**Kick-off: unpowered load-carrying exoskeleton for combat engineers**

Army engineers walk for hours with heavy packs while they drive a ground robot from a console on the chest. Their backs and knees wear out. We'll offer their procurement offices a passive leg and back exoskeleton that leads the pack's weight to the ground. Plan for 200 sets a year.

What it has to do:

- Carry 50 kg on the back, hung by 25 mm straps, through walking, steps and hard footfalls.
- Weigh no more than 5.5 kg.
- Fit wearers from 1.65 to 1.85 m tall.
- Let them bend the knee 110° and the hip 95°, and bow 35°.
- Stop each movement safely at its end: 60 N m in bowing, 100 N m with a leg moved sideways, 20 N m with a leg turned, 60 N m at the knee and 25 N m with the foot tipped sideways.
- Pass a vehicle door 600 mm wide with the wearer standing straight.
- Come apart by hand into back, hips and legs for stowage.
- Let the wearer get out unaided within a minute.
- Work from -30 to 50 °C in sand, mud and rain.

What it has to fit:

- The issue field boot, size 43: sole 104 mm wide, with an arch between heel and ball 88 mm long and 7 mm high.
- The robot console, 1.3 kg in addition to the pack. It has two rails, 140 mm over their outsides, with a 6 mm cross hole. It must be able to move out of the way when the wearer kneels.

Works cost should stay below 6,000 euros a set, and tooling below 80,000 euros in all.

We have machining, sheet metal, welding, sewing and assembly in house. Regular suppliers do composites, forgings, castings, extrusions, plastic and rubber moulding, gears, springs, heat treatment and coating.

---

## What one leg has to bear

In mid-step one leg carries pack, console and frame: (50 + 1.3 + 5.5) × 9.81 = 557 N, with the frame at the brief's limit. I double that for a hard footfall and size the legs for 1.1 kN. The pack's straps hang 154 mm behind the hips, so it also tips the frame back with at least 490 N × 0.154 m = 75 N m. The pack's own depth adds to that, and has to be asked of the buyer. The hips must swing freely, so the wearer balances this through the chest harness and the pad behind the hips.

## Four choices that set the layout

| Question | Chosen | Alternative | Why it loses |
|---|---|---|---|
| What keeps a loaded knee straight? | Pivot 25 mm behind the hip-ankle line | Lock that engages in stance | Can't sink slowly on a step down, so it would need a damper as well |
| Where does the leg swing sideways? | Axis behind the wearer, 144 mm from the middle | Hinge beside the hip, 215 mm out | With the foot 110 mm out, an upright 1.1 kN × 105 mm = 116 N m, above the 100 N m stop load; the chosen axis sees 37 N m |
| How does the back bow? | Back frame rises on a track as it tilts | Plain hinge behind the waist | The backrest would be 59 mm lower on the back at 40° |
| What are the leg shells? | Pressed aluminium | Carbon laminate | Lighter by an estimated 1.2 kg, but hand lay-up of every shell works against the cost aim |

At the knee, 557 N × 25 mm gives 14 N m onto the straight stop. Turning the toes out uses up part of the 25 mm; an estimated 12 mm is left at 20°.

## Keeping the pack on the frame in a bow

Two 18 × 1 mm load levers carry the backrest and four closed eyes for the pack's straps. They slide through a rocker and stand on a carriage, whose two rollers run in windows in the side lugs. Upright, the track is a level seat and each roller bears 245 N of the pack's weight. Forward of that it is a ramp, which turns the back about the wearer's waist, 100 mm ahead of the rocker. The start of the ramp resists with 490 N × 0.1 m = 49 N m, so a full pack doesn't tip forward by itself.

## Hips: a long lever and its twist

The hip pin lies 167 mm ahead of the middle of the abduction hub, so 1.1 kN puts 184 N m across that axis. The hub is 55 mm long between a 5 mm plate in front and a 3 mm one behind. The front plate takes 3.5 kN, which on an 18 mm pin is 3,500 / (18 × 5) = 39 MPa. A hub half as long would make it 67 MPa. The leg swings freely about that axis, so the load leans from the foot toward it. It passes 58 mm inboard of the lever's arm at its neck and twists it with 64 N m, so the arm is solid.

Below the hip, a post turns in the thigh tube. There the load passes 72 mm inboard, so 79 N m bends the post's root: 138 MPa at 18 mm diameter. A 12 mm pin would see 465 MPa against a yield of about 480.

## Legs that adjust in front of the body

Shells on the front of the leg, with straps behind, let the wearer step in and out. The thigh shell and its liner are 1.5 mm skins, bonded to two bulkheads to make a closed box. Below the lower bulkhead, 1 mm skins would see an estimated 242 MPa at 1.1 kN, against a least yield of 240; 1.5 mm makes it 242 / 1.5 = 161 MPa. The proof load has to watch them there. The shin shell is 1.5 mm, with a 2 mm doubler where the shin adjuster pulls on it.

Both adjusters work in 10 mm steps. The thigh runs from 395 to 465 mm, and the knee from 505 to 585 mm above the floor. Taking the thigh as 0.245 of stature, and knee height as 0.285 of it plus 35 mm of sole, 1.65 to 1.85 m needs 404 to 453 mm and 505 to 562 mm.

## A yoke round the boot

The foot rolls about a pivot above the instep and flexes about two pins beside the boot. A cast yoke joins them. Under the arch, a 2 mm stirrup and a 5 mm tread fill its 7 mm height. The stirrup is 76 mm long in the 88 mm arch.

## Where each movement stops

There are no motors. The wearer moves each joint, and the structure has to bear the stop.

| Joint | Range | Stop load | Force at the stop |
|---|---|---|---|
| Back | 10° back, 40° forward | 60 N m | 60 / 0.051 m = 1.2 kN on two rollers |
| Hip, sideways | 10° in, 30° out | 100 N m | 100 / 0.0375 m = 2.7 kN on a plate jaw |
| Hip, fore and aft | 20° back, 110° forward | none set | 6 mm dowel |
| Thigh twist | ±20° | 20 N m | 20 / 0.027 m = 740 N at each dowel end |
| Knee | 0 to 125° | 60 N m | 30 / 0.0165 m = 1.8 kN on each of two studs |
| Ankle roll | ±15° | 25 N m | 25 / 0.0165 m = 1.5 kN on a dowel |
| Ankle flexion | 30° up, 40° down | none set | 8 mm studs |

## Materials and processes for 200 sets

| Pieces | Material | Process and what it asks |
|---|---|---|
| Leg shells, liners, doublers | 6061-T6 sheet | Pressed soft over a form, trimmed, then aged; wide bends |
| Pelvic plates, lugs, knee plates, backrest, console arms | 7075-T6 | Laser-cut flat; pin seats reamed in jigs, lug tracks milled |
| Pelvic shell, chest and belly supports | 7075-T6 | Laser-cut, then folded or rolled |
| Stirrup; heel band | 6061-T6; 5052-H32 | Laser-cut; stirrup folded at 6 mm radius, band rolled |
| Hip lever, rocker, carriage, shin adjuster | 7075-T6 | Milled |
| Hip post and socket | 7075-T6 | Turned and milled |
| Pivot pins, stop studs, track rollers | Stainless steel 303 | Turned |
| Thigh tubes, load levers; cross tube | 7075-T6; 6061-T6 | Sawn; the first two drilled |
| Ankle yoke | A356 | Investment cast, bush seats reamed |
| Tread | Rubber CR | Moulded, with draft |
| Straps, pads | Fabric, closed-cell foam | Cut; sewn or formed warm |

Only the yoke and tread need moulds from outside. That and the flat plates serve the tooling aim.

## Bought parts and loose ends

Bushes, dowels, screws, clinch nuts, buckles and ball-lock pins are catalogue items. The bushes run dry, because grease holds sand. There are no cables or hoses. The strap ends lie free past their buckles for adjustment.

The console's two arms fold up 72° on friction hinges. Folded down, the console pulls with 13 N × 0.16 m = 2 N m and the arms rest on stop dowels.

## Assembly and service

1. Close rocker, carriage and cross tube between the lugs, then build the pelvic frame round them.
2. Slide in the load levers, pin them, and add harness and belt.
3. Build each knee on its shin shell, then add thigh box, thigh tube and ankle.
4. Hang the legs on their hip pins, and screw on stirrups and instep bands.

The stirrup comes off with four screws. The shin pad pulls off to reach the adjuster's nuts.

## Check against the brief

| Target | Verdict |
|---|---|
| 50 kg on the back | Missed, by bent knees. Once changed, to be tested by proof load, for fatigue in long walking, and down steps; up them a damper can't lift the pack, so the wearer must: will the buyer take that? |
| 5.5 kg | Missed: estimated 6.7 kg, the price of aluminium shells; it adds 12 N to a leg's load. Carbon shells give 6.7 - 1.2 = 5.5 kg, but the changes below come on top, so even they miss it: what weight will the buyer take, and at what price? |
| 1.65 to 1.85 m | Not shown: the lowest knee setting, 505 mm, only equals the estimated need. Legs and trunk have to be tried on wearers at both ends; if the shin is too long for the short ones, adjuster and yoke must be made shorter |
| Knee 110°, hip 95°, bow 35° | Met singly: 125°, 110°, 40°, with the console folded up for the hip. In a full bow the thigh meets the console at about 85°: the arms must hold it higher, unless the buyer says that this is enough |
| Stop loads | To be tested. A 3 mm front pelvic plate would leave an estimated 449 MPa against 480 in the lower hip jaw; it is 5 mm thick, for 449 × 3/5 = 269 MPa. The reserve is thin in the yoke's hub: an estimated 178 MPa against 185. The hub must be thicker by a sum still to do, and the yoke's crown, bush and cap have to follow it |
| 600 mm door | Met: 519 mm over the hip pins |
| Apart by hand | Met: two pins free the back, one each leg |
| Out within a minute | To be tested: 13 buckles and two instep bands |
| -30 to 50 °C, sand, mud, rain | To be tested |
| Boot, console and 25 mm pack straps | Straps met: their eyes are 28 mm wide at their narrow side. Boot not shown: the ankle plates stand 92 mm apart, so the 104 mm sole must be narrower at its arch; to be measured, and the plates set wider, with yoke and stirrup, if it isn't. Console missed: its 140 mm rails have no play between arms 140 mm apart, which must be set wider by the rails' tolerance and some play |
| 6,000 euros a set, 80,000 euros of tooling | Not costed; pressed shells, laser-cut plates and few moulds serve it |

Weak spots, all of them still open:

- A bent knee passes the load to the wearer. On steps that can cause a fall: each knee needs a damper that resists bending while the foot is loaded. Its trigger, force, weight and seals have to be worked out, and so have the knee plates and thigh skins that bear it.
- The belt presses on the belly in a deep bow, with an estimated 390 N at 40°. The belly pad therefore covers the whole belly support, over twice the area of a 160 × 48 mm pad, and has yet to be tried on wearers.
- A hard landing on a stone under the stirrup's middle can bend its floor for good. The floor must be thicker and the tread thinner by as much, since together they fill the arch; how much has to be worked out.

## From console to stirrup, it isn't fit to march yet

The knee dampers and what bears them, the thicker yoke hub and stirrup floor, the wider-set console arms and carbon shells aren't in the model that follows. All but the carbon shells hold up its release, and so do the belly pad's trial, the fit on wearers and boot, and the buyer's answers on steps, weight, pack depth and bow.

design.py (build123d, millimetres) builds the pieces and their assembly, and ends with product, the parts list, where each made piece names the folder of its shop programs. Its other words: bodies: what moves as one, the first standing still; joins: how the copies of a body hold; joints: a tree, each at 0 in the pose drawn; stops: copies that meet at the end of a range; followers: pushed along until they touch; order: each copy with the way it comes from, and how far; show: about six seconds of the product at work; prop: only held or worked on; carries: the load of its use; yearly: how many are made in a year; spec: the ratings, loads, sizes and flows of such a product; tools: tool points with their payload; balances: it walks, flies, swims or balances. Part 1 of 4:

FILE: design.py
"""Passive load-carrying exoskeleton: a back frame on a pelvic frame, and two legs of front shells.

The wearer faces -y, with the left leg at +x. Trunk pieces are placed from the middle of the hip axis,
leg pieces from the middle of the knee, foot pieces from the middle of the ankle pivots.
"""
import functools
import math
from collections import defaultdict

from build123d import *


# ---- Links
THIGH, SHIN, ANKLE_Z = 435, 463, 42          # hip to knee, knee to ankle pivot, pivot to floor
LEG_X, HIP_X, PELVIS_Y = 110, 215, 8
KNEE_SETBACK = 25                            # load holds the straight knee on its stop, with the toes turned fully out too
ABDUCT_X, SPINE_Y = 144, 167
TILT_Y, TILT_Z = 170, 210
FORK_DROP = 148                              # ankle roll axis above the ankle pivots
TUBE_X, ROLL_Z = HIP_X - LEG_X, FORK_DROP - SHIN

TILT_RANGE, FOLD_RANGE = (-10, 40), (0, 72)
ABDUCT_RANGE, FLEX_RANGE, TWIST_RANGE = (-10, 30), (-20, 110), (-20, 20)
KNEE_RANGE, ROLL_RANGE, ANKLE_RANGE = (0, 125), (-15, 15), (-40, 30)
POSE_ABDUCT, POSE_FLEX, POSE_TWIST = 7.5, -4.5, 16

# ---- Stock and standard sizes
SKIN, SHEET, PANEL, PLATE, WEBBING, FOAM = 1, 1.5, 1.2, 4, 1.5, 8
FLANGE, WASHER, END_PLAY, RUN, PRESS, BOND = 1, 1, 0.2, 0.05, 0.04, 0.1
DOWEL_FIT = 0.02                             # seats of m6 dowels are reamed so much under
CLEAR = {4: 4.5, 5: 5.5, 8: 9}               # clearance holes
CLINCH = {4: 5.4, 5: 6.4}                    # holes for self-clinching nuts
RIVET_PLAY, LEAD_IN, SEAT_LEAD, DOWEL_PASS = 0.1, 0.5, 0.3, 4.1
STOP_D, STOP_R, STOP_PLAY = 6, 16.5, 0.3     # stop dowels and their arc slots
STUD_D, STUD_SEAT, STUD_COLLAR = 8, 7, 13    # stops of knee and ankle, whose collar a screw draws onto the plate

# ---- Pivots of knee and ankle
PIN_D, ROLL_D, PIN_HEAD = 8, 20, 2
PIN_SEAT, BUSH_D, ROLL_BUSH_D = PIN_D + 1, PIN_D + 2, ROLL_D + 2
CAP_D, SMALL_CAP_D, CAP_RIM, WASHER_D, THICK_WASHER = 44, 18, 2, 42, 2
CAP_H, CSK_D = {5: 4.5, 8: 5}, {5: 11.2, 8: 17.92}        # by the cap's screw, ISO 10642
BUSH_FLANGE = {6: 12, 8: 15, 10: 18, 18: 26}              # by the bush's bore, ISO 3547
# The roll cap is one piece with its journal, whose end is spigoted into the adjuster and bears on a ring.
# Its screw, at 24 N m, presses with 15 kN; 9 kN keep that seat shut with 1.1 kN on the leg
ROLL_SCREW, ROLL_SPIGOT, ROLL_RELIEF, ROLL_BOSS, ROLL_ROOT = 8, 2, 14, 16, 2

# ---- Leg shells. Rows: height, front, half width of the flat crown, nose radius, flare of the flanks.
# Above its waist the thigh shell stays narrow on the inner side, and sweeps round the outer side to the tube
THIGH_KNEE, THIGH_WAIST, THIGH_TOP = (-94, 9 + END_PLAY, 62, 0), (-102, 12, 33, 30), (-102, 27, 96, 0)
THIGH_ROWS = [(-30, -88, *THIGH_KNEE[1:]), (60, *THIGH_KNEE), (139, *THIGH_WAIST), (177, *THIGH_WAIST), (256, *THIGH_TOP), (365, *THIGH_TOP)]
THIGH_INNER_ROWS = [*THIGH_ROWS[:-2], *((z, *THIGH_WAIST) for z, *_ in THIGH_ROWS[-2:])]
THIGH_EDGE, THIGH_END, WING_LOW, WING_BACK, LINER_BACK = -62, 337, 253, 24, 34
THIGH_FLANKS = [(15, 34, 8), (15, 62, 14), (THIGH_EDGE, 136, 60), (THIGH_EDGE, 208, 50), (-22, WING_LOW, 20)]
THIGH_INNER_CUT = [(THIGH_EDGE, 170, 0), (50, 170, 0), (50, THIGH, 0), (THIGH_EDGE, THIGH, 0)]      # the inner edge runs straight up
THIGH_RIM, SHIN_RIM = -4, 6                  # the edges that lap across the knee
EDGING_WALL, EDGING_GRIP, EDGING_BEAD, EDGING_END = 0.8, 4.5, 1.5, -20       # rubber trim on both, which makes the seam across the knee
THIGH_SIDE = [(-130, THIGH_RIM, 0), (-9, THIGH_RIM, 6), (-6, 17, 14), (4, 28, 14), *THIGH_FLANKS, (WING_BACK, WING_LOW, 4), (WING_BACK, THIGH_END, 4), (-130, THIGH_END, 0)]
# Shell and liner are the two skins of one bonded box, as a cored laminate has them. They pass on either side of the tube, and carry its load as webs 84 deep
LINER, LINER_R = (-82, 22, 66, 0), 4
LINER_SIDE = [(-130, 90, 0), (-58, 26, 20), (-8, 26, 20), *THIGH_FLANKS, (LINER_BACK, WING_LOW, 12), (LINER_BACK, THIGH_END, 12), (-130, THIGH_END, 0)]
SHIN_KNEE, SHIN_WAIST, SHIN_ANKLE = (-84, 8, 58, 0), (-58, 14, 28, 25), (-58, 14, 16, 25)
SHIN_CALF = (SHIN_WAIST[0] - 13, SHIN_WAIST[1] - 13 * math.tan(math.radians(SHIN_WAIST[3])), *SHIN_WAIST[2:])     # same flanks, fuller nose
SHIN_ROWS = [(-335, *SHIN_ANKLE), (-315, *SHIN_ANKLE), (-260, *SHIN_WAIST), (-180, *SHIN_WAIST), (-136, *SHIN_CALF), (-60, *SHIN_KNEE), (-30, -88, 8, 58, 0), (28, -76, 8, 58, 0)]
CALF_EDGE, SHIN_EDGE = -8, -24
SHIN_SIDE = [(-130, SHIN_RIM, 0), (-10, SHIN_RIM, 8), (-3, -22, 12), (15, -34, 8), (15, -62, 14), (CALF_EDGE, -126, 60), (CALF_EDGE, -182, 24), (SHIN_EDGE, -210, 30),
             (SHIN_EDGE, -268, 24), (-40, -296, 5), (-130, -296, 0)]
SHIN_NOTCH = (70, 61, 22)                    # the shell tapers into the yoke, and ends round its crown
FORM_BACK = 46                               # how far back the press forms reach
SHIN_FLANK, THIGH_FLANK, LINER_FLANK = (s[1] + s[2] for s in (SHIN_KNEE, THIGH_KNEE, LINER))
KNEE_SCREWS, KNEE_BOSS = [(-45, 34), (-45, 57), (-18, 50)], 7     # from the knee axis: back, up
KNEE_PINS, KNEE_PIN_D = [(-46, 45.5), (-22, 38)], 4       # spring pins that set each plate on its shell
KNEE_HUB, KNEE_NECK, KNEE_STOP_R, KNEE_STOP_AT = 23, 24, 16.5, 215
LEG_WEB, BELT_WEB = 38, 50
SLOT_W, SLOT_R, SLOT_BAR = 4, 1.5, 9         # strap slots, and the bar that a strap's loop goes round
THIGH_STRAP_Z, TOP_STRAP_Z, CALF_STRAP_Z, SHIN_STRAP_Z = 158, 295, -154, -240
ANCHOR_Y, ANCHOR_PITCH, ANCHOR_LENGTH = -30, 26, 22
SHORT_TAIL, LEG_TAIL, TRUNK_TAIL, BELT_TAIL = 45, 70, 85, 130      # free ends past the buckles, to grip and to let out
SEAM_LAP = 60                                # an anchor loop's end lies back so far on its strap
SEAM = "box stitch with a cross and a bar tack at each end, bonded polyamide thread Tex 90, 3 mm stitches"
# A fabric panel covers the top of the thigh shell, and runs on round the inner thigh as a cuff. Its rows of pouch webbing are sewn on.
CLOTH, PANEL_Z, PANEL_WRAP, PANEL_CORNER = 1, (198, 326), 40, [(30, 198), (60, 242), (92, 256)]       # wrap: degrees round the outer nose; corner: cut off along the shell's sweep
CUFF_FLANK, CUFF_BEND, CUFF_END = 46, (80, 22), 44
ROW_WEB, ROWS = 25, {"Pouch webbing": (PANEL_WRAP - 2, (270, 310)), "Short pouch webbing": (8, (230,))}       # wrap, heights

# ---- Shin adjuster, fork and foot
ADJUST_PITCH = 10
THIGH_TRAVEL, SHIN_TRAVEL = (-40, 30), (0, 80)
ADJUSTER_W, ADJUSTER_T, ADJUSTER_WEB, ADJUSTER_RIM, ADJUSTER_HUB = 28, 13, 3.5, 3, 8       # a channel, which the shin guard closes
ADJUSTER_HOLE_D, CHANNEL_START, ADJUSTER_END = 5.2, 24, 11
ADJUSTER_TAPER, SHIN_LEAN = 60, 7.5          # its top end thins out, and the pad leans forward with it, as the shin does
ADJUSTER_SCREWS = (40, 60, 120)              # above the roll axis
SHIN_PAD_W, SHIN_PAD_Z, SHIN_WING_Z, SHIN_WING, SHIN_WING_R, GUARD_W = 44, (-338, -94), (-218, -174), 12, 14, 30
# A bonded doubler thickens the shell under the adjuster, and leads the pull of the lower screws out into the flanks. Corners: x, z, radius
DOUBLER_T, DOUBLER = 2, [(26, -284, 3), (26, -262, 10), (13, -240, 20), (13, -186, 4)]
DOUBLER_ROWS, ADJUSTER_Y = tuple(SHIN_ROWS[:4]), SHIN_WAIST[0] + SHEET + DOUBLER_T
FORK_Y, FORK_HUB = ADJUSTER_Y - FLANGE - END_PLAY, 6         # inner face and thickness of the fork's hub
SEAT_X, STIRRUP_T, STIRRUP_R = 58, 2, 6      # the stirrup lies under the shank of a field boot; its bends are wide, for hard sheet
WALL_X, ANKLE_BLOCK, ANKLE_RECESS = SEAT_X + STIRRUP_T, 12, 49        # the ankle plates stand inside the walls, recessed for the fork's eyes
ANKLE_X = SEAT_X - ANKLE_BLOCK
ANKLE_FLOAT = 0.8                            # on either side of each eye: it takes up the widths of casting and stirrup
FORK_X, FORK_EYE, FORK_FLAT, ANKLE_STOP_R = ANKLE_X + PLATE + FLANGE + ANKLE_FLOAT, 21.5, 26, 14.5
# Its oval sections, from the crown down one leg: x, y, z from the roll axis, degrees round the arch, width, thickness, twist toward the back
FORK_ROWS = [(0, -63, 0, 0, 56, 10, 0), (22, -61, -3, 20, 52, 9, 8), (41, -48, -15, 42, 45, 7.5, 38), (53, -27, -39, 66, 42, 6.5, 68),
             (56, -8, -68, 85, 40, 5.5, 86), (55, 0, -100, 90, 38, 5, 90), (54, 0, -138, 90, 36, 5, 90)]
TREAD, TREAD_X, TREAD_BASE, CLEAT_DRAFT, CLEAT = 5, 53, 1, 5, (15, 10, 3)      # cleats: width, length, sweep
CLEAT_ROWS = {(9, 27, 45): (-28, 28), (9, 27): (-9, 9)}      # places across, by places along
TREAD_RIVETS = [(46, -12), (46, 12)]
SOLE_Z = TREAD - ANKLE_Z
STIRRUP_FRONT, STIRRUP_BACK = -38, 38
WALL_LOW = STIRRUP_T + STIRRUP_R + 1         # the walls' overhanging ends lie clear of the bends
# A low rail with an ear for the instep band: back, up
STIRRUP_WALL = [(STIRRUP_FRONT, WALL_LOW, 1), (-77, WALL_LOW, 6), (-93, 36, 6), (-49, 61, 6), (-30, 24, 8), (56, 24, 5), (56, WALL_LOW, 5), (STIRRUP_BACK, WALL_LOW, 1)]
ANKLE_SCREWS = [(-23, -21), (23, -21)]
# One broad band over the instep, set forward to clear the yoke in a full step. Its outer half laps over the inner one, on hook-and-loop tape that isn't drawn
INSTEP_AT, INSTEP_LEAN, INSTEP_WEB, INSTEP_TOP, INSTEP_R, INSTEP_SHOULDER = (-54, 19), 30, 62, 84, 66, 45
INSTEP_SCREWS, INSTEP_PIVOT = [(w, v) for v in (10, 26) for w in (-18, 18)], (18, 26)      # across the band, along it
INSTEP_TAPER = {"Outer instep strap": (2, 5), "Inner instep strap": (16, 36)}             # where its end lies, and how much narrower it is there
HEEL_Y, HEEL_R, HEEL_UP, HEEL_END, HEEL_RIVETS, HEEL_LOW = 104, 34, 84, 30, (37, 49), 16
HEEL_PAD, HEEL_PAD_RIVET = (34, 22, 3), 9

# ---- Thigh tube and hip
TUBE_D, TUBE_WALL, TUBE_HOLE_D = 28, 1.2, 5.2
BRACKET_Z, BRACKET_H, RING_R, RING_PLAY, RING_THREAD = (260, 330), 8, 22, 0.2, (25, 4.2, 27)
BRACKET_TIP, BRACKET_RAIL, BRACKET_WEB, BRACKET_SOLID = -34, 2, 1, -31         # a web between its rails takes the box's twist as shear; it is solid behind that y
BRACKET_CORNER, BRACKET_DRAIN = 6.5, (8, 0, -91.5)       # the pockets' corners; size and place of their drain
BRACKET_SCREWS, BRACKET_THREAD = (-17, 17), (8.2, 3.3, 9.4)      # before and behind the tube, through either skin
POST_W, POST_R, POST_NECK, POST_SHOULDER, POST_D, POST_LENGTH, POST_HOLLOW, POST_ROOT = 20, 19, 28, 20, 18, 40, (11, 22), 1.5
# The post stands on a washer and an elastic bush of 85 Shore A, whose whole face lies on the socket and bears 1 MPa in mid-step.
ELASTIC_D, ELASTIC_BORE, ELASTIC_H = 32, 19, 5            # it cushions the heel's strike, but doesn't centre the twist
# The socket holds both of the post's bushes, and its collar the twist stops. Its spigot is bonded and pinned in the tube.
SOCKET_D, SOCKET_H, SOCKET_BORE, SOCKET_WAIST, SOCKET_SEAT, SOCKET_COLLAR = 34, 25, POST_D + 2, 26, 3.5, 15
SPIGOT_LENGTH, SPIGOT_BORE, SPIGOT_LIP, SPIGOT_PIN_Z = 38, 23, (19, 1.5), -4.5
TWIST_PIN_Z, TWIST_LIFT, TWIST_SINK, TWIST_CUT = -43.5, 0.5, 2.5, (11, 2.6)       # the dowel's room above and below; width and corner of each cut
TUBE_TOP = THIGH - POST_SHOULDER - THICK_WASHER - ELASTIC_H - SOCKET_H
HIP_PIN_D, HIP_BUSH_D, HIP_STOP_R = 10, 12, 17
# With 1.1 kN on one leg, 184 N m act across the abduction axis. The long hub makes that 17 MPa on its front bush, 81 MPa in the pin and 39 MPa on the
# front plate. The leg's load passes inboard of the hip pin and twists the lever's arm, which is therefore solid.
ABDUCT_D, ABDUCT_BUSH_D, ABDUCT_HEAD_D, ABDUCT_CAP_D, HUB_W = 18, 20, 21, 24, 55
LEVER_H, LEVER_ROUND, CHEEK, CLEVIS_DEPTH = 28, 12, 6.35, 22
LEVER_ROOT, LEVER_NECK = (23, 40), (10, 20)  # the arm's two sides where it passes the front plate; its width, so far behind the clevis
LEVER_ELBOW = (11, 15)                       # its inner side turns so far out from its root, and so far ahead of the hub
CLEVIS_GAP = POST_W + 2 * FLANGE + END_PLAY

# ---- Pelvic frame
PELVIC_T, PELVIC_GAP = 3, HUB_W + 2 * FLANGE + END_PLAY
PELVIC_FRONT = SPINE_Y - PELVIC_GAP / 2 - PELVIC_T
JAW_PLATE_T = 5                              # the front plate bears the abduction stops; it stands out of the lugs' notches, in line with the pelvic shell
JAW_PLATE_FRONT = PELVIC_FRONT + PELVIC_T - JAW_PLATE_T
BEAM_Z, BEAM_H, BEAM_RAIL, TRUSS_PITCH = 15, 42, 7, 28
PELVIC_EYE, JAW_LENGTH, JAW_TIP = 15, 41, 8  # the front plate ends in two jaws, which stop the lever
JAW_FACE, JAW_ROOT, JAW_RELIEF, JAW_ROOT_R = 7, 20, 8, 7       # each is relieved behind its stop face, so that its root can be round and clear the lever's corner
LUG_X, LUG_T, LUG_SCREW, LUG_HEEL, NOTCH_PLAY = 120, 6, 16, 6, 0.2        # the plates lie in notches of the lugs, whose ends take the shear
COVER_T, COVER_SCREWS = 0.6, [(-27, -72), (-8, -123), (27, -18)]          # a cover on each lug's window shuts roller and carriage in, and fingers out
CROSS_W, CROSS_WALL, CROSS_R, CROSS_END, CROSS_PLAY = 30, 1.2, 2, 125, 0.2     # a square tube, keyed and bonded in the lugs, takes the twist while one leg stands
SPACER_RIM, SPACER_PLAY = 3, 0.4             # a spacer, bonded on the tube's middle, backs the front plate, against which the wearer's sacrum bears
BAND_T, BAND_H, BAND_SCREW, BAND_END, WAIST_BEND = 2, 64, 23, 162, (127, 12, 60)
EAR_LAP, EAR_RIVETS = 20, [(12, v) for v in (-16, 0, 16)]        # the belt laps so far onto each ear, under a riveted clamp
BELT_X, BELT_Y, BELT_Z = 176, -135, 195
BELLY_FLAT, BELLY_RIVET_X, BELLY_VENTS = 82, 72, [(38, 90, 22), (0, 124, 30)]

# ---- Back frame
# The load levers slide through the rocker and stand on a carriage, whose rollers run on a curved track in each lug. As the back tilts, the track
# lifts it, so that it turns about the wearer's own waist, WAIST_LEAD ahead of the rocker. The pack thus rests on the frame at every tilt.
# Upright, the rollers stand on a level seat at the foot of the ramp: the pack's weight makes no side thrust there, and the ramp is a detent against tipping forward.
WAIST_LEAD, ROLLER_DROP, SLIDE_TOP, TRACK_R, ROLLER_D, ROLLER_W, ROLLER_FLANGE = 100, 110, 65, 100, 12, 6.6, 16
TILT_PIN_D, TILT_BUSH_D, TILT_PIN_DEPTH, ROLLER_BUSH = 6, 8, 11.5, 6
BAR_W, BAR_H, BAR_TIP, BAR_WINDOW, BAR_BRIDGE = 25, 12, 11, (72, 21, 4.5), 10     # rocker and carriage
BAR_END = LUG_X - LUG_T / 2 - FLANGE - END_PLAY
# With the back taken off, a keeper that slides through the rocker holds the carriage square in its tracks, its sockets ready for the levers
KEEPER_D, KEEPER_PLAY, KEEPER_LENGTH = 6, 1, ROLLER_DROP + BAR_H
# Two release pins part the back, 425 long, from the pelvis, 465 wide, for packing
ROD_D, ROD_WALL, ROD_SEAT, ROD_BUSH_D, SMALL_PIN_D = 18, 1, 18.25, 20, 6
LOAD_LEVER_X, LOAD_LEVER_LOW, LOAD_LEVER_LENGTH, CARRIAGE_Z = 90, 90, 410, TILT_Z - ROLLER_DROP
BACK_Y, BACK_TOP, BACK_T = 135, 515, 2       # the shoulder straps' slots lie just above the upper hooks, which take their pull
HOOK_Z, HOOK_T, HOOK_RISE, FOOT_SCREW, FOOT_T = (272, 490), 8, TILT_Y - BACK_Y, 16, 6
HOOKS = [(s * LOAD_LEVER_X, z) for s in (-1, 1) for z in HOOK_Z]
# The chest support hangs in four buckled straps, which fit it over armour and free the wearer when they are opened
CHEST_Y, CHEST_FLAT, CHEST_END, CHEST_TOP, SHOULDER_X, SHOULDER_Z = -162, 104, 138, 460, 76, 722
# The side straps are cut to shape from coated fabric: level at the chest and at the load lever, and slanting down the wearer's side between them
SIDE_X, SIDE_Z, SIDE_LOW, SIDE_SLOPE, SIDE_FRONT, SIDE_KNEE_R = 185, 340, 248, 40, -108, 24

# ---- The console is payload. It is pinned by its rails to two arms, which fold up on friction hinges for kneeling
CONSOLE, CONSOLE_AT, CONSOLE_TILT = (160, 190, 66), (-338, 240), 7
ARM_X, ARM_T, HINGE_RISE, HINGE_Z, HINGE_D, HINGE_R, DISC_SPRING = 70, 3, 17, 324, 6, 14, (12.5, 6.2, 0.8)
HINGE_Y, HINGE_X = CHEST_Y - HINGE_RISE, ARM_X + ARM_T + WASHER + LUG_T / 2
# Each hinge lug carries its arm's two stop dowels, and runs up the chest support as a rib, in line with a shoulder strap: the sheet takes none of the console's moment
RIB_TOP, RIB_SCREWS, FOLD_STOP_D, FOLD_STOP_R, FOLD_STOP_AT = 118, (0, 112), 5, 21, 62
RAIL_W, RAIL_H, CONSOLE_PIN, CRADLE_SPACER, CRADLE_SPACER_D = BAR_W - ARM_T, 20, (20, -12), (100, -7), 7


# ======== Sketch helpers

def polar(r, degrees):
    return r * math.cos(math.radians(degrees)), r * math.sin(math.radians(degrees))


def both_sides(half):
    """A whole outline from the corners of its half at +x."""
    return half + [(-x, *rest) for x, *rest in reversed(half)]


def flipped(points):
    return [(-x, y) for x, y in points]


def outline(corners):
    """A face from corners (x, y, radius)."""
    edges, ends = [], []
    for k, (x, y, r) in enumerate(corners):
        p = Vector(x, y)
        a, b = ((Vector(*corners[(k + i) % len(corners)][:2]) - p).normalized() for i in (-1, 1))
        half = math.radians(a.get_angle(b)) / 2
        ends.append((p + a * (r / math.tan(half)), p + b * (r / math.tan(half))))
        if r:
            edges.append(Edge.make_three_point_arc(ends[-1][0], p + (a + b).normalized() * (r / math.sin(half) - r), ends[-1][1]))
    edges += [Edge.make_line(p[1], q[0]) for p, q in zip(ends, ends[1:] + ends[:1])]
    face = Face(Wire(edges))
    return face if face.normal_at().Z > 0 else -face


def wrapped(circles):
    """The face inside a band round circles (x, y, radius), listed anticlockwise."""
    ways = [math.degrees(math.atan2(b[1] - a[1], b[0] - a[0]) - math.acos((a[2] - b[2]) / math.dist(a[:2], b[:2])))
            for a, b in zip(circles, circles[1:] + circles[:1])]
    on = lambda c, way: Vector(*c[:2]) + Vector(*polar(c[2], way))
    edges = []
    for k, c in enumerate(circles):
        edges.append(Edge.make_three_point_arc(on(c, ways[k - 1]), on(c, ways[k - 1] + (ways[k] - ways[k - 1]) % 360 / 2), on(c, ways[k])))
        edges.append(Edge.make_line(on(c, ways[k]), on(circles[(k + 1) % len(circles)], ways[k])))
    return Face(Wire(edges))


def arc_slot(r, start, end, width):
    with BuildSketch() as slot:
        SlotArc(Edge.make_three_point_arc(*(polar(r, a) for a in (start, (start + end) / 2, end))), width)
    return slot.sketch


def stop_slot(r, start, end, d=STOP_D, play=STOP_PLAY):
    """The slot in which a dowel on radius r meets the ends at these two angles."""
    inset = math.degrees(play / 2 / r)
    return arc_slot(r, start + inset, end - inset, d + play)


def holes(d, spots):
    """Cuts round holes out of the sketch that is being drawn."""
    add([Face(Wire.make_circle(d / 2)).moved(Pos(*p)) for p in spots], mode=Mode.SUBTRACT)


def seats(listed):
    for d, *spot in listed:
        holes(d, [spot])


def bore(d, start, way, depth):
    """Cuts a round hole into the part that is being built."""
    add(Solid.make_cylinder(d / 2, depth, Plane(start, z_dir=way)), mode=Mode.SUBTRACT)


def lead_in(d, mouth, way, size=LEAD_IN):
    add(Solid.make_cone(d / 2 + size, d / 2, size, Plane(mouth, z_dir=way)), mode=Mode.SUBTRACT)


def blind(d, mouth, way, depth, pilot, drilled):
    """A hole of d to depth, whose pilot drill goes on to its point."""
    bore(d, mouth, way, depth)
    bore(pilot, mouth, way, drilled)
    add(Solid.make_cone(pilot / 2, 0, 0.3 * pilot, Plane(Vector(mouth) + Vector(way) * drilled, z_dir=way)), mode=Mode.SUBTRACT)


def turned(profile):
    """A round piece from its half section (radius, z)."""
    with BuildPart() as part:
        with BuildSketch(Plane.XZ):
            add(outline([(*p, 0)[:3] for p in profile]))
        revolve(axis=Axis.Z)
    return part.part


def plate(sketch, t, reamed=()):
    """Reamed seats (d, x, y) have a lead-in on both faces."""
    with BuildPart() as part:
        extrude(sketch, amount=t, dir=(0, 0, 1))
        for d, x, y in reamed:
            lead_in(d, (x, y, 0), (0, 0, 1), SEAT_LEAD)
            lead_in(d, (x, y, t), (0, 0, -1), SEAT_LEAD)
    return part.part


# ======== Bent sheet. A bend is (x where it starts, inner radius, angle); it folds up.

RIBS = 28                                    # sections through a bend whose edges slant


def k_factor(r, t):
    return 0.38 if r <= t else 0.43 if r <= 3 * t else 0.5


def allowance(r, angle, t):
    return math.radians(abs(angle)) * (r + k_factor(r, t) * t)


def folded(flat, t, bend, both=True):
    """The flat, bent once along y; with both, on either side of x = 0."""
    start, r, angle = bend
    length, axis = allowance(r, angle, t), Axis((start, 0, t + r), (0, -1, 0))
    face = flat.faces()[0]
    between = lambda a, b: [Solid.extrude(f, (0, 0, t)) for f in face.intersect(Face.make_rect(b - a, 2000).moved(Pos((a + b) / 2, 0))).faces()]

    def across(share):
        x = start + share * length
        span = face.intersect(Edge.make_line((x, -1000), (x, 1000))).edges()[0].bounding_box()
        return Wire.make_polygon([(start, y, z) for y, z in ((span.min.Y, 0), (span.max.Y, 0), (span.max.Y, t), (span.min.Y, t))])

    ribs = [across(k / RIBS) for k in range(RIBS + 1)]
    if all((w.center() - ribs[0].center()).length + abs(w.length - ribs[0].length) < 1e-4 for w in ribs):
        curve = Solid.revolve(Face(ribs[0]), angle, axis)
    else:
        curve = Solid.make_loft([w.rotate(axis, angle * k / RIBS) for k, w in enumerate(ribs)])
    wing = [curve, *(s.moved(Pos(-length, 0)).rotate(axis, angle) for s in between(start + length, 1000))]
    with BuildPart() as part:
        add([*between(-start if both else -1000, start), *wing, *(s.mirror(Plane.YZ) for s in wing if both)])
    return part.part


# ======== Webbing and foam strips. A run is (start, heading, steps); a step is a length or (radius, angle).

def walk(start, heading, steps):
    """Place and heading at the start, and after each step."""
    poses = [(Vector(start), heading)]
    for step in steps:
        p, h = poses[-1]
        if isinstance(step, tuple):
            r, turn = step
            poses.append((p + Vector(*polar(2 * r * math.sin(math.radians(abs(turn)) / 2), h + turn / 2)), h + turn))
        else:
            poses.append((p + Vector(*polar(step, h)), h))
    return poses


def through(points, first=2, last=2):
    """A run along points, each corner as round as it can be; first and last stay straight."""
    legs = [Vector(b) - Vector(a) for a, b in zip(points, points[1:])]
    ways = [math.degrees(math.atan2(v.Y, v.X)) for v in legs]
    room = [(v.length - 2) / 2 for v in legs]
    room[0], room[-1] = legs[0].length - first, legs[-1].length - last
    steps, used = [], 0
    for k in range(len(legs) - 1):
        turn = (ways[k + 1] - ways[k] + 180) % 360 - 180
        slope = math.tan(math.radians(abs(turn)) / 2)
        r = math.floor(min(room[k], room[k + 1]) / slope)
        steps += [legs[k].length - used - r * slope, (r, turn)]
        used = r * slope
    return points[0], ways[0], steps + [legs[-1].length - used]


def aside(pose, by):
    """The point so far to the left of a run."""
    return pose[0] + Vector(*polar(by, pose[1] + 90))


def strip_face(run, t):
    poses, edges = walk(*run), []
    for a, b, step in zip(poses, poses[1:], run[2]):
        middle = walk(*a, [(step[0], step[1] / 2)])[1] if isinstance(step, tuple) else None
        edges += [Edge.make_three_point_arc(aside(a, by), aside(middle, by), aside(b, by)) if middle
                  else Edge.make_line(aside(a, by), aside(b, by)) for by in (t / 2, -t / 2)]
    edges += [Edge.make_line(aside(p, t / 2), aside(p, -t / 2)) for p in (poses[0], poses[-1])]
    return Face(Wire(edges))


def strip(run, t, width, spots=(), d=0):
    """A strip along a run, its width along z; spots are holes (along the strip, across it) in its straights."""
    with BuildPart() as part:
        extrude(strip_face(run, t), amount=width / 2, both=True)
        for along, across in spots:
            p, h = spot_on(run, along)
            bore(d, aside((p, h), t) + Vector(0, 0, across), Vector(*polar(1, h - 90)), 2 * t)
    return part.part


def run_lengths(run):
    return [s[0] * math.radians(abs(s[1])) if isinstance(s, tuple) else s for s in run[2]]


def spot_on(run, along):
    for pose, step, length in zip(walk(*run), run[2], run_lengths(run)):
        if along <= length:
            return walk(*pose, [(step[0], step[1] * along / length) if isinstance(step, tuple) else along])[1]
        along -= length


EYE = 1.5 * WEBBING                          # radius of a loop, to the middle of the webbing
BUCKLE_BAR = {LEG_WEB: 18, BELT_WEB: 23}


def backward(steps):
    return [(s[0], -s[1]) if isinstance(s, tuple) else s for s in reversed(steps)]


def alongside(steps, out, length):
    """The steps of an end that lies along its strap, so far outside its curves."""
    end = []
    for step in steps:
        r, turn = (step[0] + out, step[1]) if isinstance(step, tuple) else (0, 0)
        long = r * math.radians(abs(turn)) or step
        share = min(length / long, 1)
        end.append((r, turn * share) if r else step * share)
        length -= long
        if length < 2:
            return end


# Anchor loops, from where the strap leaves them to where their seam begins: round the bar of a slot, and round a load lever
SLOT_LOOP = [(EYE, 180), SLOT_BAR + 4, (EYE, 30), 4.6, (EYE, -30)]
LEVER_LOOP = [((ROD_D + WEBBING) / 2, 210), 30.5, (10, -30)]


def strap_half(points, width, loop=None, first=32, last=3, tail=LEG_TAIL, flare=0):
    """One half of a strap: from a sewn loop or a plain end, along points, and round a bar of the buckle that lies at the last."""
    end = Vector(points[-1]) - (Vector(points[-1]) - Vector(points[-2])).normalized() * BUCKLE_BAR[width]
    start, heading, steps = through([*points[:-1], (end.X, end.Y)], first, last)
    hand = math.copysign(1, steps[1][1])
    steps += [(EYE, -hand * (180 - flare)), *([tail] if flare else alongside(backward(steps), 2 * EYE, tail))]
    return anchored(start, heading, steps, loop) if loop else (start, heading, steps)


def anchored(start, heading, steps, loop):
    """The run, with a sewn loop before its start."""
    hand = math.copysign(1, steps[1][1])
    loop = [(s[0], -hand * s[1]) if isinstance(s, tuple) else s for s in loop]
    ahead, across, _ = walk((0, 0), 180, loop)[-1][0]
    loop += alongside([steps[0] - ahead, *steps[1:]], -abs(across), SEAM_LAP)
    start, heading = walk(start, heading + 180, loop)[-1]
    return start, heading + 180, backward(loop) + steps


# ======== Leg shells

def on_flank(section, y, out=0):
    """The point of a shell's flank at y, moved outward from its outer face."""
    front, crown, r, flare = section
    nx, ny = polar(1, -flare)
    return crown + r * nx + (y - front - r - r * ny) * math.tan(math.radians(flare)) + out * nx, y + out * ny


def on_nose(section, degrees, out=0):
    """The point of a shell's nose so many degrees round from the crown, toward +x or -x."""
    front, crown, r, _ = section
    x, y = polar(r + out, degrees - 90)
    return math.copysign(crown, degrees) + x, front + r + y


@functools.cache
def form(rows, wall=0, inner_rows=None):
    """The solid that a shell is pressed over (with wall) or into: flat crown, round nose and straight flanks, blended from row to row.
    The side toward -x has its own rows, if it differs."""
    def net(front, back, r, flare):
        """Control points of half a section, and the weight of its nose; back is the half width at the rear."""
        section = (front + wall, back - on_flank((front, 0, r, flare), FORM_BACK)[0], r - wall, flare)
        half, y = math.radians(90 - flare) / 2, FORM_BACK + wall
        return [(section[1], section[0]), (section[1] + section[2] * math.tan(half), section[0]), on_nose(section, 90 - flare), on_flank(section, y)], math.cos(half)

    def nets(side):
        """Four half sections for each stretch between two rows."""
        sizes = [(row[1], round(on_flank(row[1:], FORM_BACK)[0], 6), *row[3:]) for row in side]
        rates = [[(v - u) / (z1 - z0) for u, v in zip(a, b)] for a, b, z0, z1 in zip(sizes, sizes[1:], zs, zs[1:])]
        slopes = [rates[0], *([2 * p * q / (p + q) if p * q > 1e-12 else 0 for p, q in zip(a, b)] for a, b in zip(rates, rates[1:])), rates[-1]]
        return [[net(*(v + way * (z1 - z0) / 3 * s for v, s in zip(sizes[i], slopes[i]))) for i, way in ((k, 0), (k, 1), (k + 1, -1), (k + 1, 0))]
                for k, (z0, z1) in enumerate(zip(zs, zs[1:]))]

    zs, faces, rims = [row[0] for row in rows], [], []
    for z0, z1, outer, inner in zip(zs, zs[1:], nets(rows), nets(inner_rows or rows)):
        rings = [[Vector(*p, z0 + i * (z1 - z0) / 3) for p in a + flipped(b[::-1])] for i, ((a, _), (b, _)) in enumerate(zip(outer, inner))]
        for span, nose in (((7, 0), None), ((0, 1, 2), outer), ((2, 3), None), ((3, 4), None), ((4, 5), None), ((5, 6, 7), inner)):
            faces.append(Face.make_bezier_surface([[ring[i] for i in span] for ring in rings], nose and [[1, w, 1] for _, w in nose]))
    for z in (zs[0], zs[-1]):
        rims.append(Face(Wire([e for f in faces for e in f.edges() if abs(e.center().Z - z) < 1e-6])))
    solid = Solid(Shell(faces + rims)).fix()
    return solid if solid.volume > 0 else Solid(solid.wrapped.Reversed())


def thigh_form(wall=0):
    return form(tuple(THIGH_ROWS), wall, tuple(THIGH_INNER_ROWS))


def section_face(outer, inner, wall=0):
    """What lies inside a section, whose two sides may differ."""
    def half(section):
        front, crown, r, flare = section
        return [(crown + (r - wall) * math.tan(math.radians(90 - flare) / 2), front + wall, r - wall), (*on_flank(section, 2 * FORM_BACK, -wall), 0)]
    return outline(half(outer) + [(-x, y, r) for x, y, r in half(inner)[::-1]])


@functools.cache
def liner_form(wall=0):
    """The thigh shell's hollow, cut back to the round of the thigh."""
    hollow, thigh = thigh_form(SHEET + BOND + wall), section_face(LINER, LINER, wall)
    crease = lambda e: thigh.outer_wire().distance_to((*tuple(e @ 0.5)[:2], 0)) < 1e-3 and hollow.shell().distance_to(e @ 0.5) < 1e-3
    with BuildPart() as part:
        extrude(thigh, amount=THIGH, both=True)
        add(hollow, mode=Mode.INTERSECT)
        inside = part.edges().filter_by(lambda e: THIGH_ROWS[0][0] + 1 < (e @ 0.5).Z < THIGH_ROWS[-1][0] - 1 and (e @ 0.5).Y < FORM_BACK)
        fillet(inside.filter_by(crease), LINER_R - wall)
    return part.part


def slot_y(edge):
    return edge - SLOT_BAR - SLOT_W / 2


def loop_start(section, edge):
    """Where a strap leaves the slot in a flank."""
    x, y = on_flank(section, edge - SLOT_BAR + 1)
    dx, dy = polar(EYE - SHEET / 2, -section[3])
    return x + dx, y + dy


def on_wing(section, y, z):
    """A point of the outer side of shell or liner, and the outward direction there."""
    degrees = 90 - math.degrees(math.asin(max(section[0] + section[2] - y, 0) / section[2]))
    return (on_nose(section, degrees)[0], y, z), (*polar(1, degrees - 90), 0)


# Places on the left thigh shell: a point of the outer face, and the outward direction
KNEE_SPOTS = [((s * THIGH_FLANK, KNEE_SETBACK + y, z), (s, 0, 0)) for s in (1, -1) for y, z in KNEE_SCREWS]
PIN_SPOTS = [((s * THIGH_FLANK, KNEE_SETBACK + y, z), (s, 0, 0)) for s in (1, -1) for y, z in KNEE_PINS]
SHELL_SPOTS, LINER_SPOTS = ([on_wing(section, y, z) for z in BRACKET_Z for y in BRACKET_SCREWS] for section in (THIGH_TOP, LINER))
LINER_SLOTS = [(1, slot_y(LINER_BACK), TOP_STRAP_Z)]


def sized(*groups):
    return [(d, *spot) for d, spots in groups for spot in spots]


THIGH_HOLES = sized((CLEAR[5], KNEE_SPOTS), (KNEE_PIN_D, PIN_SPOTS), (CLEAR[4], SHELL_SPOTS))
LINER_HOLES = sized((CLINCH[5], KNEE_SPOTS), (KNEE_PIN_D, PIN_SPOTS), (CLEAR[4], LINER_SPOTS))


def shin_holes():
    found = [(CLINCH[5], (s * SHIN_FLANK, KNEE_SETBACK + y, -z), (s, 0, 0)) for s in (1, -1) for y, z in KNEE_SCREWS]
    found += [(KNEE_PIN_D, (s * SHIN_FLANK, KNEE_SETBACK + y, -z), (s, 0, 0)) for s in (1, -1) for y, z in KNEE_PINS]
    found += [(CLEAR[5], (0, SHIN_WAIST[0], ROLL_Z + z), (0, -1, 0)) for z in ADJUSTER_SCREWS]
    return found + [(CLINCH[4], (*on_flank(SHIN_WAIST, ANCHOR_Y), CALF_STRAP_Z + s * ANCHOR_PITCH / 2), (*polar(1, -SHIN_WAIST[3]), 0)) for s in (1, -1)]


# Strap slots of the left shin shell: side, y, z
SHIN_SLOTS = [(-1, slot_y(CALF_EDGE), CALF_STRAP_Z), *((s, slot_y(SHIN_EDGE), SHIN_STRAP_Z) for s in (1, -1))]


def leg_shell(outer, inner, side_view, pierced, hand, slots=(), notch=None, inner_cut=None):
    with BuildPart() as part:
        with BuildSketch(Plane.YZ):
            add(outline(side_view))
        extrude(amount=150, both=True)
        add(outer, mode=Mode.INTERSECT)
        add(inner, mode=Mode.SUBTRACT)
        if inner_cut:
            with BuildSketch(Plane.YZ):
                add(outline(inner_cut))
            extrude(amount=-150, mode=Mode.SUBTRACT)
        if notch:
            with BuildSketch(Plane.XZ):
                with Locations((0, ROLL_Z)):
                    RectangleRounded(*notch)
            extrude(amount=150, mode=Mode.SUBTRACT)
        for s, y, z in slots:
            with BuildSketch(Plane.YZ):
                with Locations((y, z)):
                    RectangleRounded(SLOT_W, LEG_WEB + 4, SLOT_R)
            extrude(amount=s * 100, mode=Mode.SUBTRACT)
        if pierced:
            add([Solid.make_cylinder(d / 2, 4 * SHEET, Plane(Vector(p) + Vector(out) * SHEET, z_dir=-Vector(out))) for d, p, out in pierced], mode=Mode.SUBTRACT)
        if hand < 0:
            mirror(about=Plane.YZ, mode=Mode.REPLACE)
    return part.part


def forms(rows, t):
    return form(tuple(rows)), form(tuple(rows), t)


def make_thigh_shell(hand):
    return leg_shell(thigh_form(), thigh_form(SHEET), THIGH_SIDE, THIGH_HOLES, hand, inner_cut=THIGH_INNER_CUT)


def make_thigh_liner(hand):
    return leg_shell(liner_form(), liner_form(SHEET), LINER_SIDE, LINER_HOLES, hand, LINER_SLOTS, inner_cut=THIGH_INNER_CUT)


def make_shin_shell(hand):
    return leg_shell(*forms(SHIN_ROWS, SHEET), SHIN_SIDE, shin_holes(), hand, SHIN_SLOTS, SHIN_NOTCH)


def doubler_forms():
    return form(DOUBLER_ROWS, SHEET), form(DOUBLER_ROWS, SHEET + DOUBLER_T)


def make_shin_doubler():
    outer, inner = doubler_forms()
    with BuildPart() as part:
        with BuildSketch(Plane.XZ):
            add(outline(both_sides(DOUBLER)))
            holes(CLEAR[5], [(0, ROLL_Z + z) for z in ADJUSTER_SCREWS])
        extrude(amount=150)
        add(outer, mode=Mode.INTERSECT)
        add(inner, mode=Mode.SUBTRACT)
    return part.part


def make_edging(rows, t, rim, way):
    """Rubber edge trim, as it lies on the rim of a shell that runs on along way."""
    with BuildPart() as part:
        for wall, z0, z1, mode in ((EDGING_WALL, -EDGING_BEAD, EDGING_GRIP, Mode.ADD), (0, 0, EDGING_GRIP + 1, Mode.SUBTRACT)):
            side_view = [(y, rim + way * z, 0) for y, z in ((-130, z0), (EDGING_END - wall, z0), (EDGING_END - wall, z1), (-130, z1))]
            add(leg_shell(form(tuple(rows), -wall), form(tuple(rows), t + wall), side_view, [], 1), mode=mode)
    return part.part


# ======== Knee

UPPER_KNEE_SEATS, LOWER_KNEE_SEATS = [(BUSH_D, 0, 0)], [(PIN_SEAT, 0, 0), (STUD_SEAT, *polar(KNEE_STOP_R, KNEE_STOP_AT))]


def knee_plate_outline(up):
    """Hub, neck and foot, with the holes of screws and pins."""
    middle = [sum(v) / len(v) for v in zip(*KNEE_SCREWS)]
    with BuildSketch() as flat:
        Circle(KNEE_HUB)
        add(wrapped([(0, 0, KNEE_NECK / 2), (middle[0], up * middle[1], KNEE_NECK / 2)]))
        add(wrapped([(y, up * z, KNEE_BOSS) for y, z in KNEE_SCREWS][::-up]))
        offset(amount=6)
        offset(amount=-6)                    # leaves the inside corners round
        holes(CLEAR[5], [(y, up * z) for y, z in KNEE_SCREWS])
        holes(KNEE_PIN_D, [(y, up * z) for y, z in KNEE_PINS])
    return flat.sketch


def upper_knee_plate_flat():
    with BuildSketch() as flat:
        add(knee_plate_outline(1))
        add(stop_slot(KNEE_STOP_R, *(KNEE_STOP_AT + a for a in KNEE_RANGE), STUD_D), mode=Mode.SUBTRACT)
        seats(UPPER_KNEE_SEATS)
    return flat.sketch


def make_upper_knee_plate():
    return plate(upper_knee_plate_flat(), PLATE, UPPER_KNEE_SEATS)


def lower_knee_plate_flat():
    with BuildSketch() as flat:
        add(knee_plate_outline(-1))
        seats(LOWER_KNEE_SEATS)
    return flat.sketch


def make_lower_knee_plate():
    return plate(lower_knee_plate_flat(), PLATE, LOWER_KNEE_SEATS)


def stop_stud_profile():
    """Spigot below z = 0, collar, and the stop that runs in the slot; tapped M5 through."""
    seat, collar, r, low, top = (STUD_SEAT - RUN) / 2, STUD_COLLAR / 2, STUD_D / 2, 0.5 - PLATE, FLANGE + PLATE
    return [(2.5, low), (seat - 0.3, low), (seat, low + 0.3), (seat, 0), (collar, 0), (collar, 0.8), (r, 0.8), (r, top - 0.3), (r - 0.3, top), (2.5, top)]


def make_stop_stud():
    return turned(stop_stud_profile())


# Journal, seat, the seat's length, play at either end, head, thread
PIVOT_PIN = (PIN_D, PIN_SEAT, PLATE, END_PLAY, 14, 5)
ANKLE_PIN = (PIN_D, PIN_SEAT, PLATE, ANKLE_FLOAT, 14, 5)


def pivot_pin_profile(d, seat_d, seat, play, head_d, thread):
    """Head below z = 0, press seat, journal; tapped through."""
    head, r, run, top = head_d / 2, (seat_d + PRESS) / 2, (d - RUN) / 2, seat + FLANGE + PLATE + WASHER + 2 * play
    return [(thread / 2, top), (run - 0.3, top), (run, top - 0.3), (run, seat - 0.2), (r - 0.3, seat - 0.2), (r, seat - 0.5), (r, 0), (head, 0),
            (head, 0.3 - PIN_HEAD), (head - 0.3, -PIN_HEAD), (thread / 2, -PIN_HEAD)]


def make_pivot_pin(sizes):
    return turned(pivot_pin_profile(*sizes))


def cap_profile(d, screw):
    r, h, hole, sunk = d / 2, CAP_H[screw], CLEAR[screw] / 2, CSK_D[screw] / 2
    return [(hole, h - sunk + hole), (sunk, h), (max(r - 9, 7), h), (r, CAP_RIM), (r, 0.3), (r - 0.3, 0), (hole, 0)]


def make_cap(d, screw):
    return turned(cap_profile(d, screw))


ROLL_STEM = THICK_WASHER + FORK_HUB + FLANGE + 2 * END_PLAY + ROLL_SPIGOT


def roll_cap_profile():
    """The cap above z = 0 and its journal below, whose end is relieved to a ring."""
    r, hole, relief = (ROLL_D - RUN) / 2, CLEAR[ROLL_SCREW] / 2, ROLL_RELIEF / 2
    return [*cap_profile(CAP_D, ROLL_SCREW)[:-1], (r, 0, ROLL_ROOT), (r, SEAT_LEAD - ROLL_STEM), (r - SEAT_LEAD, -ROLL_STEM), (relief, -ROLL_STEM),
            (hole, relief - hole - ROLL_STEM)]


def make_roll_cap():
    return turned(roll_cap_profile())


def ring_flat(outer, inner, dowel=False):
    with BuildSketch() as flat:
        Circle(outer / 2)
        holes(inner, [(0, 0)])
        if dowel:
            holes(STOP_D + STOP_PLAY, [(0, STOP_R)])
    return flat.sketch


# Thrust washers ride on the ends of the bushes, which stand out of their plates; those of roll cap and hip post on the roots of their journals
THRUST_WASHER, ROLL_THRUST_WASHER = (WASHER_D, BUSH_D + 0.3), (WASHER_D, ROLL_D + 2 * ROLL_ROOT + 0.2)
ROLL_WASHER, FRICTION_WASHER = (WASHER_D, ROLL_BUSH_D + 0.3, True), (2 * HINGE_R, HINGE_D + 0.3)
POST_WASHER = (ELASTIC_D, POST_D + 2 * POST_ROOT + 0.2)


def make_ring(sizes, t):
    return plate(ring_flat(*sizes), t)

def strap_anchor_flat():
    with BuildSketch() as flat:
        add(wrapped([(0, -ANCHOR_PITCH / 2, 6), (ANCHOR_LENGTH, 0, 3), (0, ANCHOR_PITCH / 2, 6)]))
        holes(CLEAR[4], [(0, s * ANCHOR_PITCH / 2) for s in (1, -1)])
    return flat.sketch


def make_strap_anchor():
    return plate(strap_anchor_flat(), SHEET)


# ======== Ankle and foot

def hole_row(screws, travel):
    """Heights of the holes that these screws need in a bar that is moved up by this travel."""
    return range(screws[0] - max(travel), screws[-1] - min(travel) + 1, ADJUST_PITCH)


ADJUSTER_ROW = hole_row(ADJUSTER_SCREWS, [-v for v in SHIN_TRAVEL])
ADJUSTER_TOP = ADJUSTER_ROW[-1] + ADJUSTER_END
ANKLE_SEATS = [(PIN_SEAT, 0, 0), *((STUD_SEAT, s * ANKLE_STOP_R, 0) for s in (1, -1))]      # a stud's seat for either side of the boot


def adjuster_plan(inset=0):
    """Hub and bar, or with an inset the room inside their rim."""
    with BuildSketch() as plan:
        Circle(CAP_D / 2 - inset)
        add(outline(both_sides([(ADJUSTER_W / 2 - inset, 0, 0), (ADJUSTER_W / 2 - inset, ADJUSTER_TOP - inset, 10 - inset)])))
        fillet(plan.vertices().filter_by(lambda v: 10 < v.Y < CAP_D / 2), 20 + inset)
    return plan.face()


def adjuster_channel():
    return outline(both_sides([(ADJUSTER_W / 2 - ADJUSTER_RIM, y, 10 - ADJUSTER_RIM) for y in (CHANNEL_START, ADJUSTER_TOP - ADJUSTER_RIM)]))


def make_shin_adjuster():
    with BuildPart() as part:
        extrude(adjuster_plan(), amount=ADJUSTER_T, dir=(0, 0, 1))
        for pocket, floor in ((adjuster_plan(ADJUSTER_RIM), ADJUSTER_HUB), (adjuster_channel(), ADJUSTER_WEB)):
            extrude(Pos(0, 0, floor) * pocket, amount=ADJUSTER_T, dir=(0, 0, 1), mode=Mode.SUBTRACT)
        Cylinder(ROLL_BOSS / 2, ADJUSTER_T, align=(Align.CENTER, Align.CENTER, Align.MIN))
        split(bisect_by=Plane((0, ADJUSTER_TOP - ADJUSTER_TAPER, ADJUSTER_T), z_dir=(0, *polar(1, 90 - SHIN_LEAN))), keep=Keep.BOTTOM)
        for y in ADJUSTER_ROW:
            bore(ADJUSTER_HOLE_D, (0, y, 0), (0, 0, 1), ADJUSTER_WEB)
        bore(ROLL_SCREW, (0, 0, 0), (0, 0, 1), ADJUSTER_T)   # M8
        for d, y, depth in ((ROLL_D, 0, ROLL_SPIGOT), (STOP_D - DOWEL_FIT, STOP_R, ADJUSTER_HUB)):
            bore(d, (0, y, 0), (0, 0, 1), depth)
            lead_in(d, (0, y, 0), (0, 0, 1), SEAT_LEAD)
    return part.part


FORK_BORES = [(ROLL_BUSH_D, (0, FORK_Y - FORK_HUB, 0), (0, 1, 0), FORK_HUB),       # size, outer mouth, way, length
              *((BUSH_D, (s * (FORK_X + PLATE), 0, -FORK_DROP), (-s, 0, 0), PLATE) for s in (1, -1))]
FORK_SECTIONS = [(-x, y, z, -arch, *sizes) for x, y, z, arch, *sizes in FORK_ROWS[:0:-1]] + FORK_ROWS


def fork_arch():
    """One smooth skin through the oval sections, a quarter of the way round at a time."""
    frame = [(1, 0), (1, 1), (0, 1), (-1, 1), (-1, 0), (-1, -1), (0, -1), (1, -1), (1, 0)]
    rings = [[(Pos(x, y, z) * Rot(0, arch - 90, twist) * Pos((u - v) * width / math.sqrt(8), (u + v) * thick / math.sqrt(8))).position for u, v in frame]
             for x, y, z, arch, width, thick, twist in FORK_SECTIONS]
    steps = [math.dist(a[:3], b[:3]) for a, b in zip(FORK_SECTIONS, FORK_SECTIONS[1:])]
    slopes = [[(q - p) / (h0 + h1) for p, q in zip(a, b)] for a, b, h0, h1 in zip(rings[:1] + rings, rings[1:] + rings[-1:], [0, *steps], [*steps, 0])]
    faces, weights = [], [[1, math.sqrt(0.5), 1]] * 4
    for k, h in enumerate(steps):
        net = [[p + s * (way * h / 3) for p, s in zip(rings[i], slopes[i])] for i, way in ((k, 0), (k, 1), (k + 1, -1), (k + 1, 0))]
        faces += [Face.make_bezier_surface([ring[i:i + 3] for ring in net], weights) for i in (0, 2, 4, 6)]
    ends = [Face(Wire([Edge.make_bezier(*ring[i:i + 3], weights=weights[0]) for i in (0, 2, 4, 6)])) for ring in (rings[0], rings[-1])]
    solid = Solid(Shell(faces + ends)).fix()
    return solid if solid.volume > 0 else Solid(solid.wrapped.Reversed())


def fork_eye_plane(s):
    """The inner face of the eye on side s."""
    return Plane.YZ.offset(s * FORK_X).shift_origin((s * FORK_X, 0, -FORK_DROP))


def ankle_stop_slot():
    return stop_slot(ANKLE_STOP_R, -ANKLE_RANGE[1], -ANKLE_RANGE[0], STUD_D, 0.6)


def fork_recess():
    r = CAP_D / 2 + 1
    return Plane.XZ.offset(FORK_HUB - FORK_Y) * turned([(0, 0), (r, 0, 1), (r, 10), (0, 10)])


def ankle_fork_casting():
    roll_slot, ankle_slot, recess = stop_slot(STOP_R, 90 + ROLL_RANGE[0], 90 + ROLL_RANGE[1], play=0.6), ankle_stop_slot(), fork_recess()
    with BuildPart() as part:
        add(fork_arch())
        with BuildSketch(Plane.XZ.offset(-FORK_Y)):          # the hub's thrust face, and the recess in which the cap lies flush
            Circle(CAP_D / 2)
        extrude(amount=FORK_HUB + 1)
        fillet(part.edges(Select.NEW), 1)
        add(recess, mode=Mode.SUBTRACT)
        extrude(Plane.XZ * roll_slot, amount=100, mode=Mode.SUBTRACT)
        for s in (1, -1):
            with Locations((s * (FORK_X + PLATE / 2), 0, -FORK_DROP)):
                Cylinder(FORK_EYE, 2 * PLATE, rotation=(0, 90, 0))
                with Locations((PLATE, 0, 0), (-PLATE, 0, 0)):
                    Box(PLATE, 2 * FORK_FLAT, 2 * FORK_FLAT, mode=Mode.SUBTRACT)
            extrude(fork_eye_plane(s) * ankle_slot, amount=s * PLATE, mode=Mode.SUBTRACT)
    return part.part


def make_ankle_fork():
    casting = ankle_fork_casting()
    with BuildPart() as part:
        add(casting)
        for d, mouth, way, length in FORK_BORES:
            bore(d, mouth, way, length)
            lead_in(d, mouth, way, SEAT_LEAD)
            lead_in(d, Vector(mouth) + Vector(way) * length, -Vector(way), SEAT_LEAD)
    return part.part


def ankle_plate_flat():
    with BuildSketch() as flat:
        add(wrapped([*((*p, KNEE_BOSS) for p in ANKLE_SCREWS), (ANKLE_STOP_R, 0, 8), (0, 0, 11), (-ANKLE_STOP_R, 0, 8)]))
        with Locations((0, ANKLE_SCREWS[0][1] + 3)):
            SlotOverall(28, 10, mode=Mode.SUBTRACT)
    return flat.sketch


def make_ankle_plate():
    with BuildPart() as part:
        extrude(ankle_plate_flat(), amount=ANKLE_BLOCK, dir=(0, 0, 1))
        bore(ANKLE_RECESS, (0, 0, PLATE), (0, 0, 1), ANKLE_BLOCK)
        for d, x, y in ANKLE_SEATS:
            bore(d, (x, y, 0), (0, 0, 1), PLATE)
            lead_in(d, (x, y, 0), (0, 0, 1), SEAT_LEAD)
            lead_in(d, (x, y, PLATE), (0, 0, -1), SEAT_LEAD)
        for x, y in ANKLE_SCREWS:
            bore(5, (x, y, 0), (0, 0, 1), ANKLE_BLOCK)       # M5
    return part.part


STIRRUP_BEND = (SEAT_X - STIRRUP_R, STIRRUP_R, 90)


def boot_strap_screws(outer):
    """Their places (back, up) on the outer or the inner wall."""
    return [tuple(Vector(INSTEP_AT) + Vector(spot).rotate(Axis.Z, INSTEP_LEAN))[:2] for spot in (INSTEP_SCREWS if outer else [INSTEP_PIVOT])]


def stirrup_flat():
    wall = lambda spots: both_sides([(STIRRUP_BEND[0] + allowance(STIRRUP_R, 90, STIRRUP_T) - STIRRUP_R - STIRRUP_T + up, y, *r) for y, up, *r in spots])
    with BuildSketch() as flat:
        add(outline(wall(STIRRUP_WALL)))
        holes(3 + RIVET_PLAY, both_sides(TREAD_RIVETS))
        holes(CLEAR[5], wall([(y, z - SOLE_Z) for y, z in ANKLE_SCREWS]))
        holes(CLINCH[4], wall(boot_strap_screws(True)))      # for either foot
        holes(3 + RIVET_PLAY, wall([(y, HEEL_LOW) for y in HEEL_RIVETS]))
    return flat.sketch


def make_stirrup():
    return folded(stirrup_flat(), STIRRUP_T, STIRRUP_BEND)


def make_tread():
    w, length, sweep = (v / 2 for v in CLEAT)
    cleat = outline([(0, -length - sweep, 1), (w, sweep - length, 1), (w, length + sweep, 1), (0, length - sweep, 1), (-w, length + sweep, 1), (-w, sweep - length, 1)])
    with BuildPart() as part:
        with BuildSketch():
            add(outline(both_sides([(TREAD_X, y, 3) for y in (STIRRUP_FRONT, STIRRUP_BACK)])))
            holes(3 + RIVET_PLAY, both_sides(TREAD_RIVETS))
        extrude(amount=-TREAD_BASE)
        with BuildSketch():
            with Locations(*sorted({(s * x, y) for xs, ys in CLEAT_ROWS.items() for x in xs for y in ys for s in (1, -1)})):
                add(cleat)
        extrude(amount=-TREAD, taper=CLEAT_DRAFT)
    return part.part


HEEL_BEND = (WALL_X - HEEL_R, HEEL_R, 90)


def heel_band_flat():
    side = lambda y: HEEL_BEND[0] + allowance(HEEL_R, 90, SHEET) + HEEL_Y - HEEL_R - y
    with BuildSketch() as flat:
        add(outline(both_sides([(24, HEEL_UP + 12, 20), (side(54), HEEL_LOW + 10, 10), (side(HEEL_END), HEEL_LOW + 9, 5),
                                (side(HEEL_END), HEEL_LOW - 9, 5), (side(66), HEEL_LOW - 9, 14), (16, HEEL_UP - 12, 14)])))
        holes(3 + RIVET_PLAY, [(s * side(y), HEEL_LOW) for s in (1, -1) for y in HEEL_RIVETS])
        holes(4 + RIVET_PLAY, [(s * HEEL_PAD_RIVET, HEEL_UP) for s in (1, -1)])
    return flat.sketch


def make_heel_band():
    return folded(heel_band_flat(), SHEET, HEEL_BEND)


def heel_pad_flat():
    with BuildSketch() as flat:
        RectangleRounded(*HEEL_PAD[:2], 6)
        holes(4 + RIVET_PLAY, [(s * HEEL_PAD_RIVET, 0) for s in (1, -1)])
    return flat.sketch


def make_heel_pad():
    return plate(heel_pad_flat(), HEEL_PAD[2])


# ======== Thigh tube and hip

TUBE_ROW = [z - TUBE_TOP for z in hole_row(BRACKET_Z, THIGH_TRAVEL)]
TUBE_LENGTH = BRACKET_H - TUBE_ROW[0]
SPIGOT_ROW = [z for z in TUBE_ROW if z > -SPIGOT_LENGTH]
POST_END = THIGH - POST_SHOULDER - POST_LENGTH - TUBE_TOP         # it stays above the highest screw


def make_thigh_tube():
    with BuildPart() as part:
        with BuildSketch():
            add(ring_flat(TUBE_D, TUBE_D - 2 * TUBE_WALL))
        extrude(amount=-TUBE_LENGTH)
        with BuildSketch(Plane.XZ):
            with Locations(*((0, z) for z in TUBE_ROW)):
                Circle(TUBE_HOLE_D / 2)
        extrude(amount=TUBE_D, both=True, mode=Mode.SUBTRACT)
        bore(KNEE_PIN_D, (-TUBE_D, 0, SPIGOT_PIN_Z), (1, 0, 0), 2 * TUBE_D)
    return part.part


def hip_socket_outside():
    """From the spigot's end to the seat; the collar stands on the tube at z = 0."""
    spigot, r, waist, seat = TUBE_D / 2 - TUBE_WALL - BOND, SOCKET_D / 2, SOCKET_WAIST / 2, SOCKET_H - SOCKET_SEAT
    return [(spigot - LEAD_IN, -SPIGOT_LENGTH), (spigot, LEAD_IN - SPIGOT_LENGTH), (spigot, 0), (r - LEAD_IN, 0), (r, LEAD_IN), (r, SOCKET_COLLAR),
            (waist, SOCKET_COLLAR), (waist, seat), (r, seat), (r, SOCKET_H)]


def hip_socket_inside():
    """From the seat down: a recess for the upper bush's flange, one bore for both bushes, and a lip under the lower one."""
    flange, r, lip, under = BUSH_FLANGE[POST_D] / 2 + END_PLAY, SOCKET_BORE / 2, SPIGOT_LIP[0] / 2, POST_END - SPIGOT_LIP[1]
    return [(flange, SOCKET_H), (flange, SOCKET_H - FLANGE), (r + SEAT_LEAD, SOCKET_H - FLANGE), (r, SOCKET_H - FLANGE - SEAT_LEAD), (r, POST_END), (lip, POST_END),
            (lip, under), (SPIGOT_BORE / 2, under - SPIGOT_BORE / 2 + lip), (SPIGOT_BORE / 2, -SPIGOT_LENGTH)]
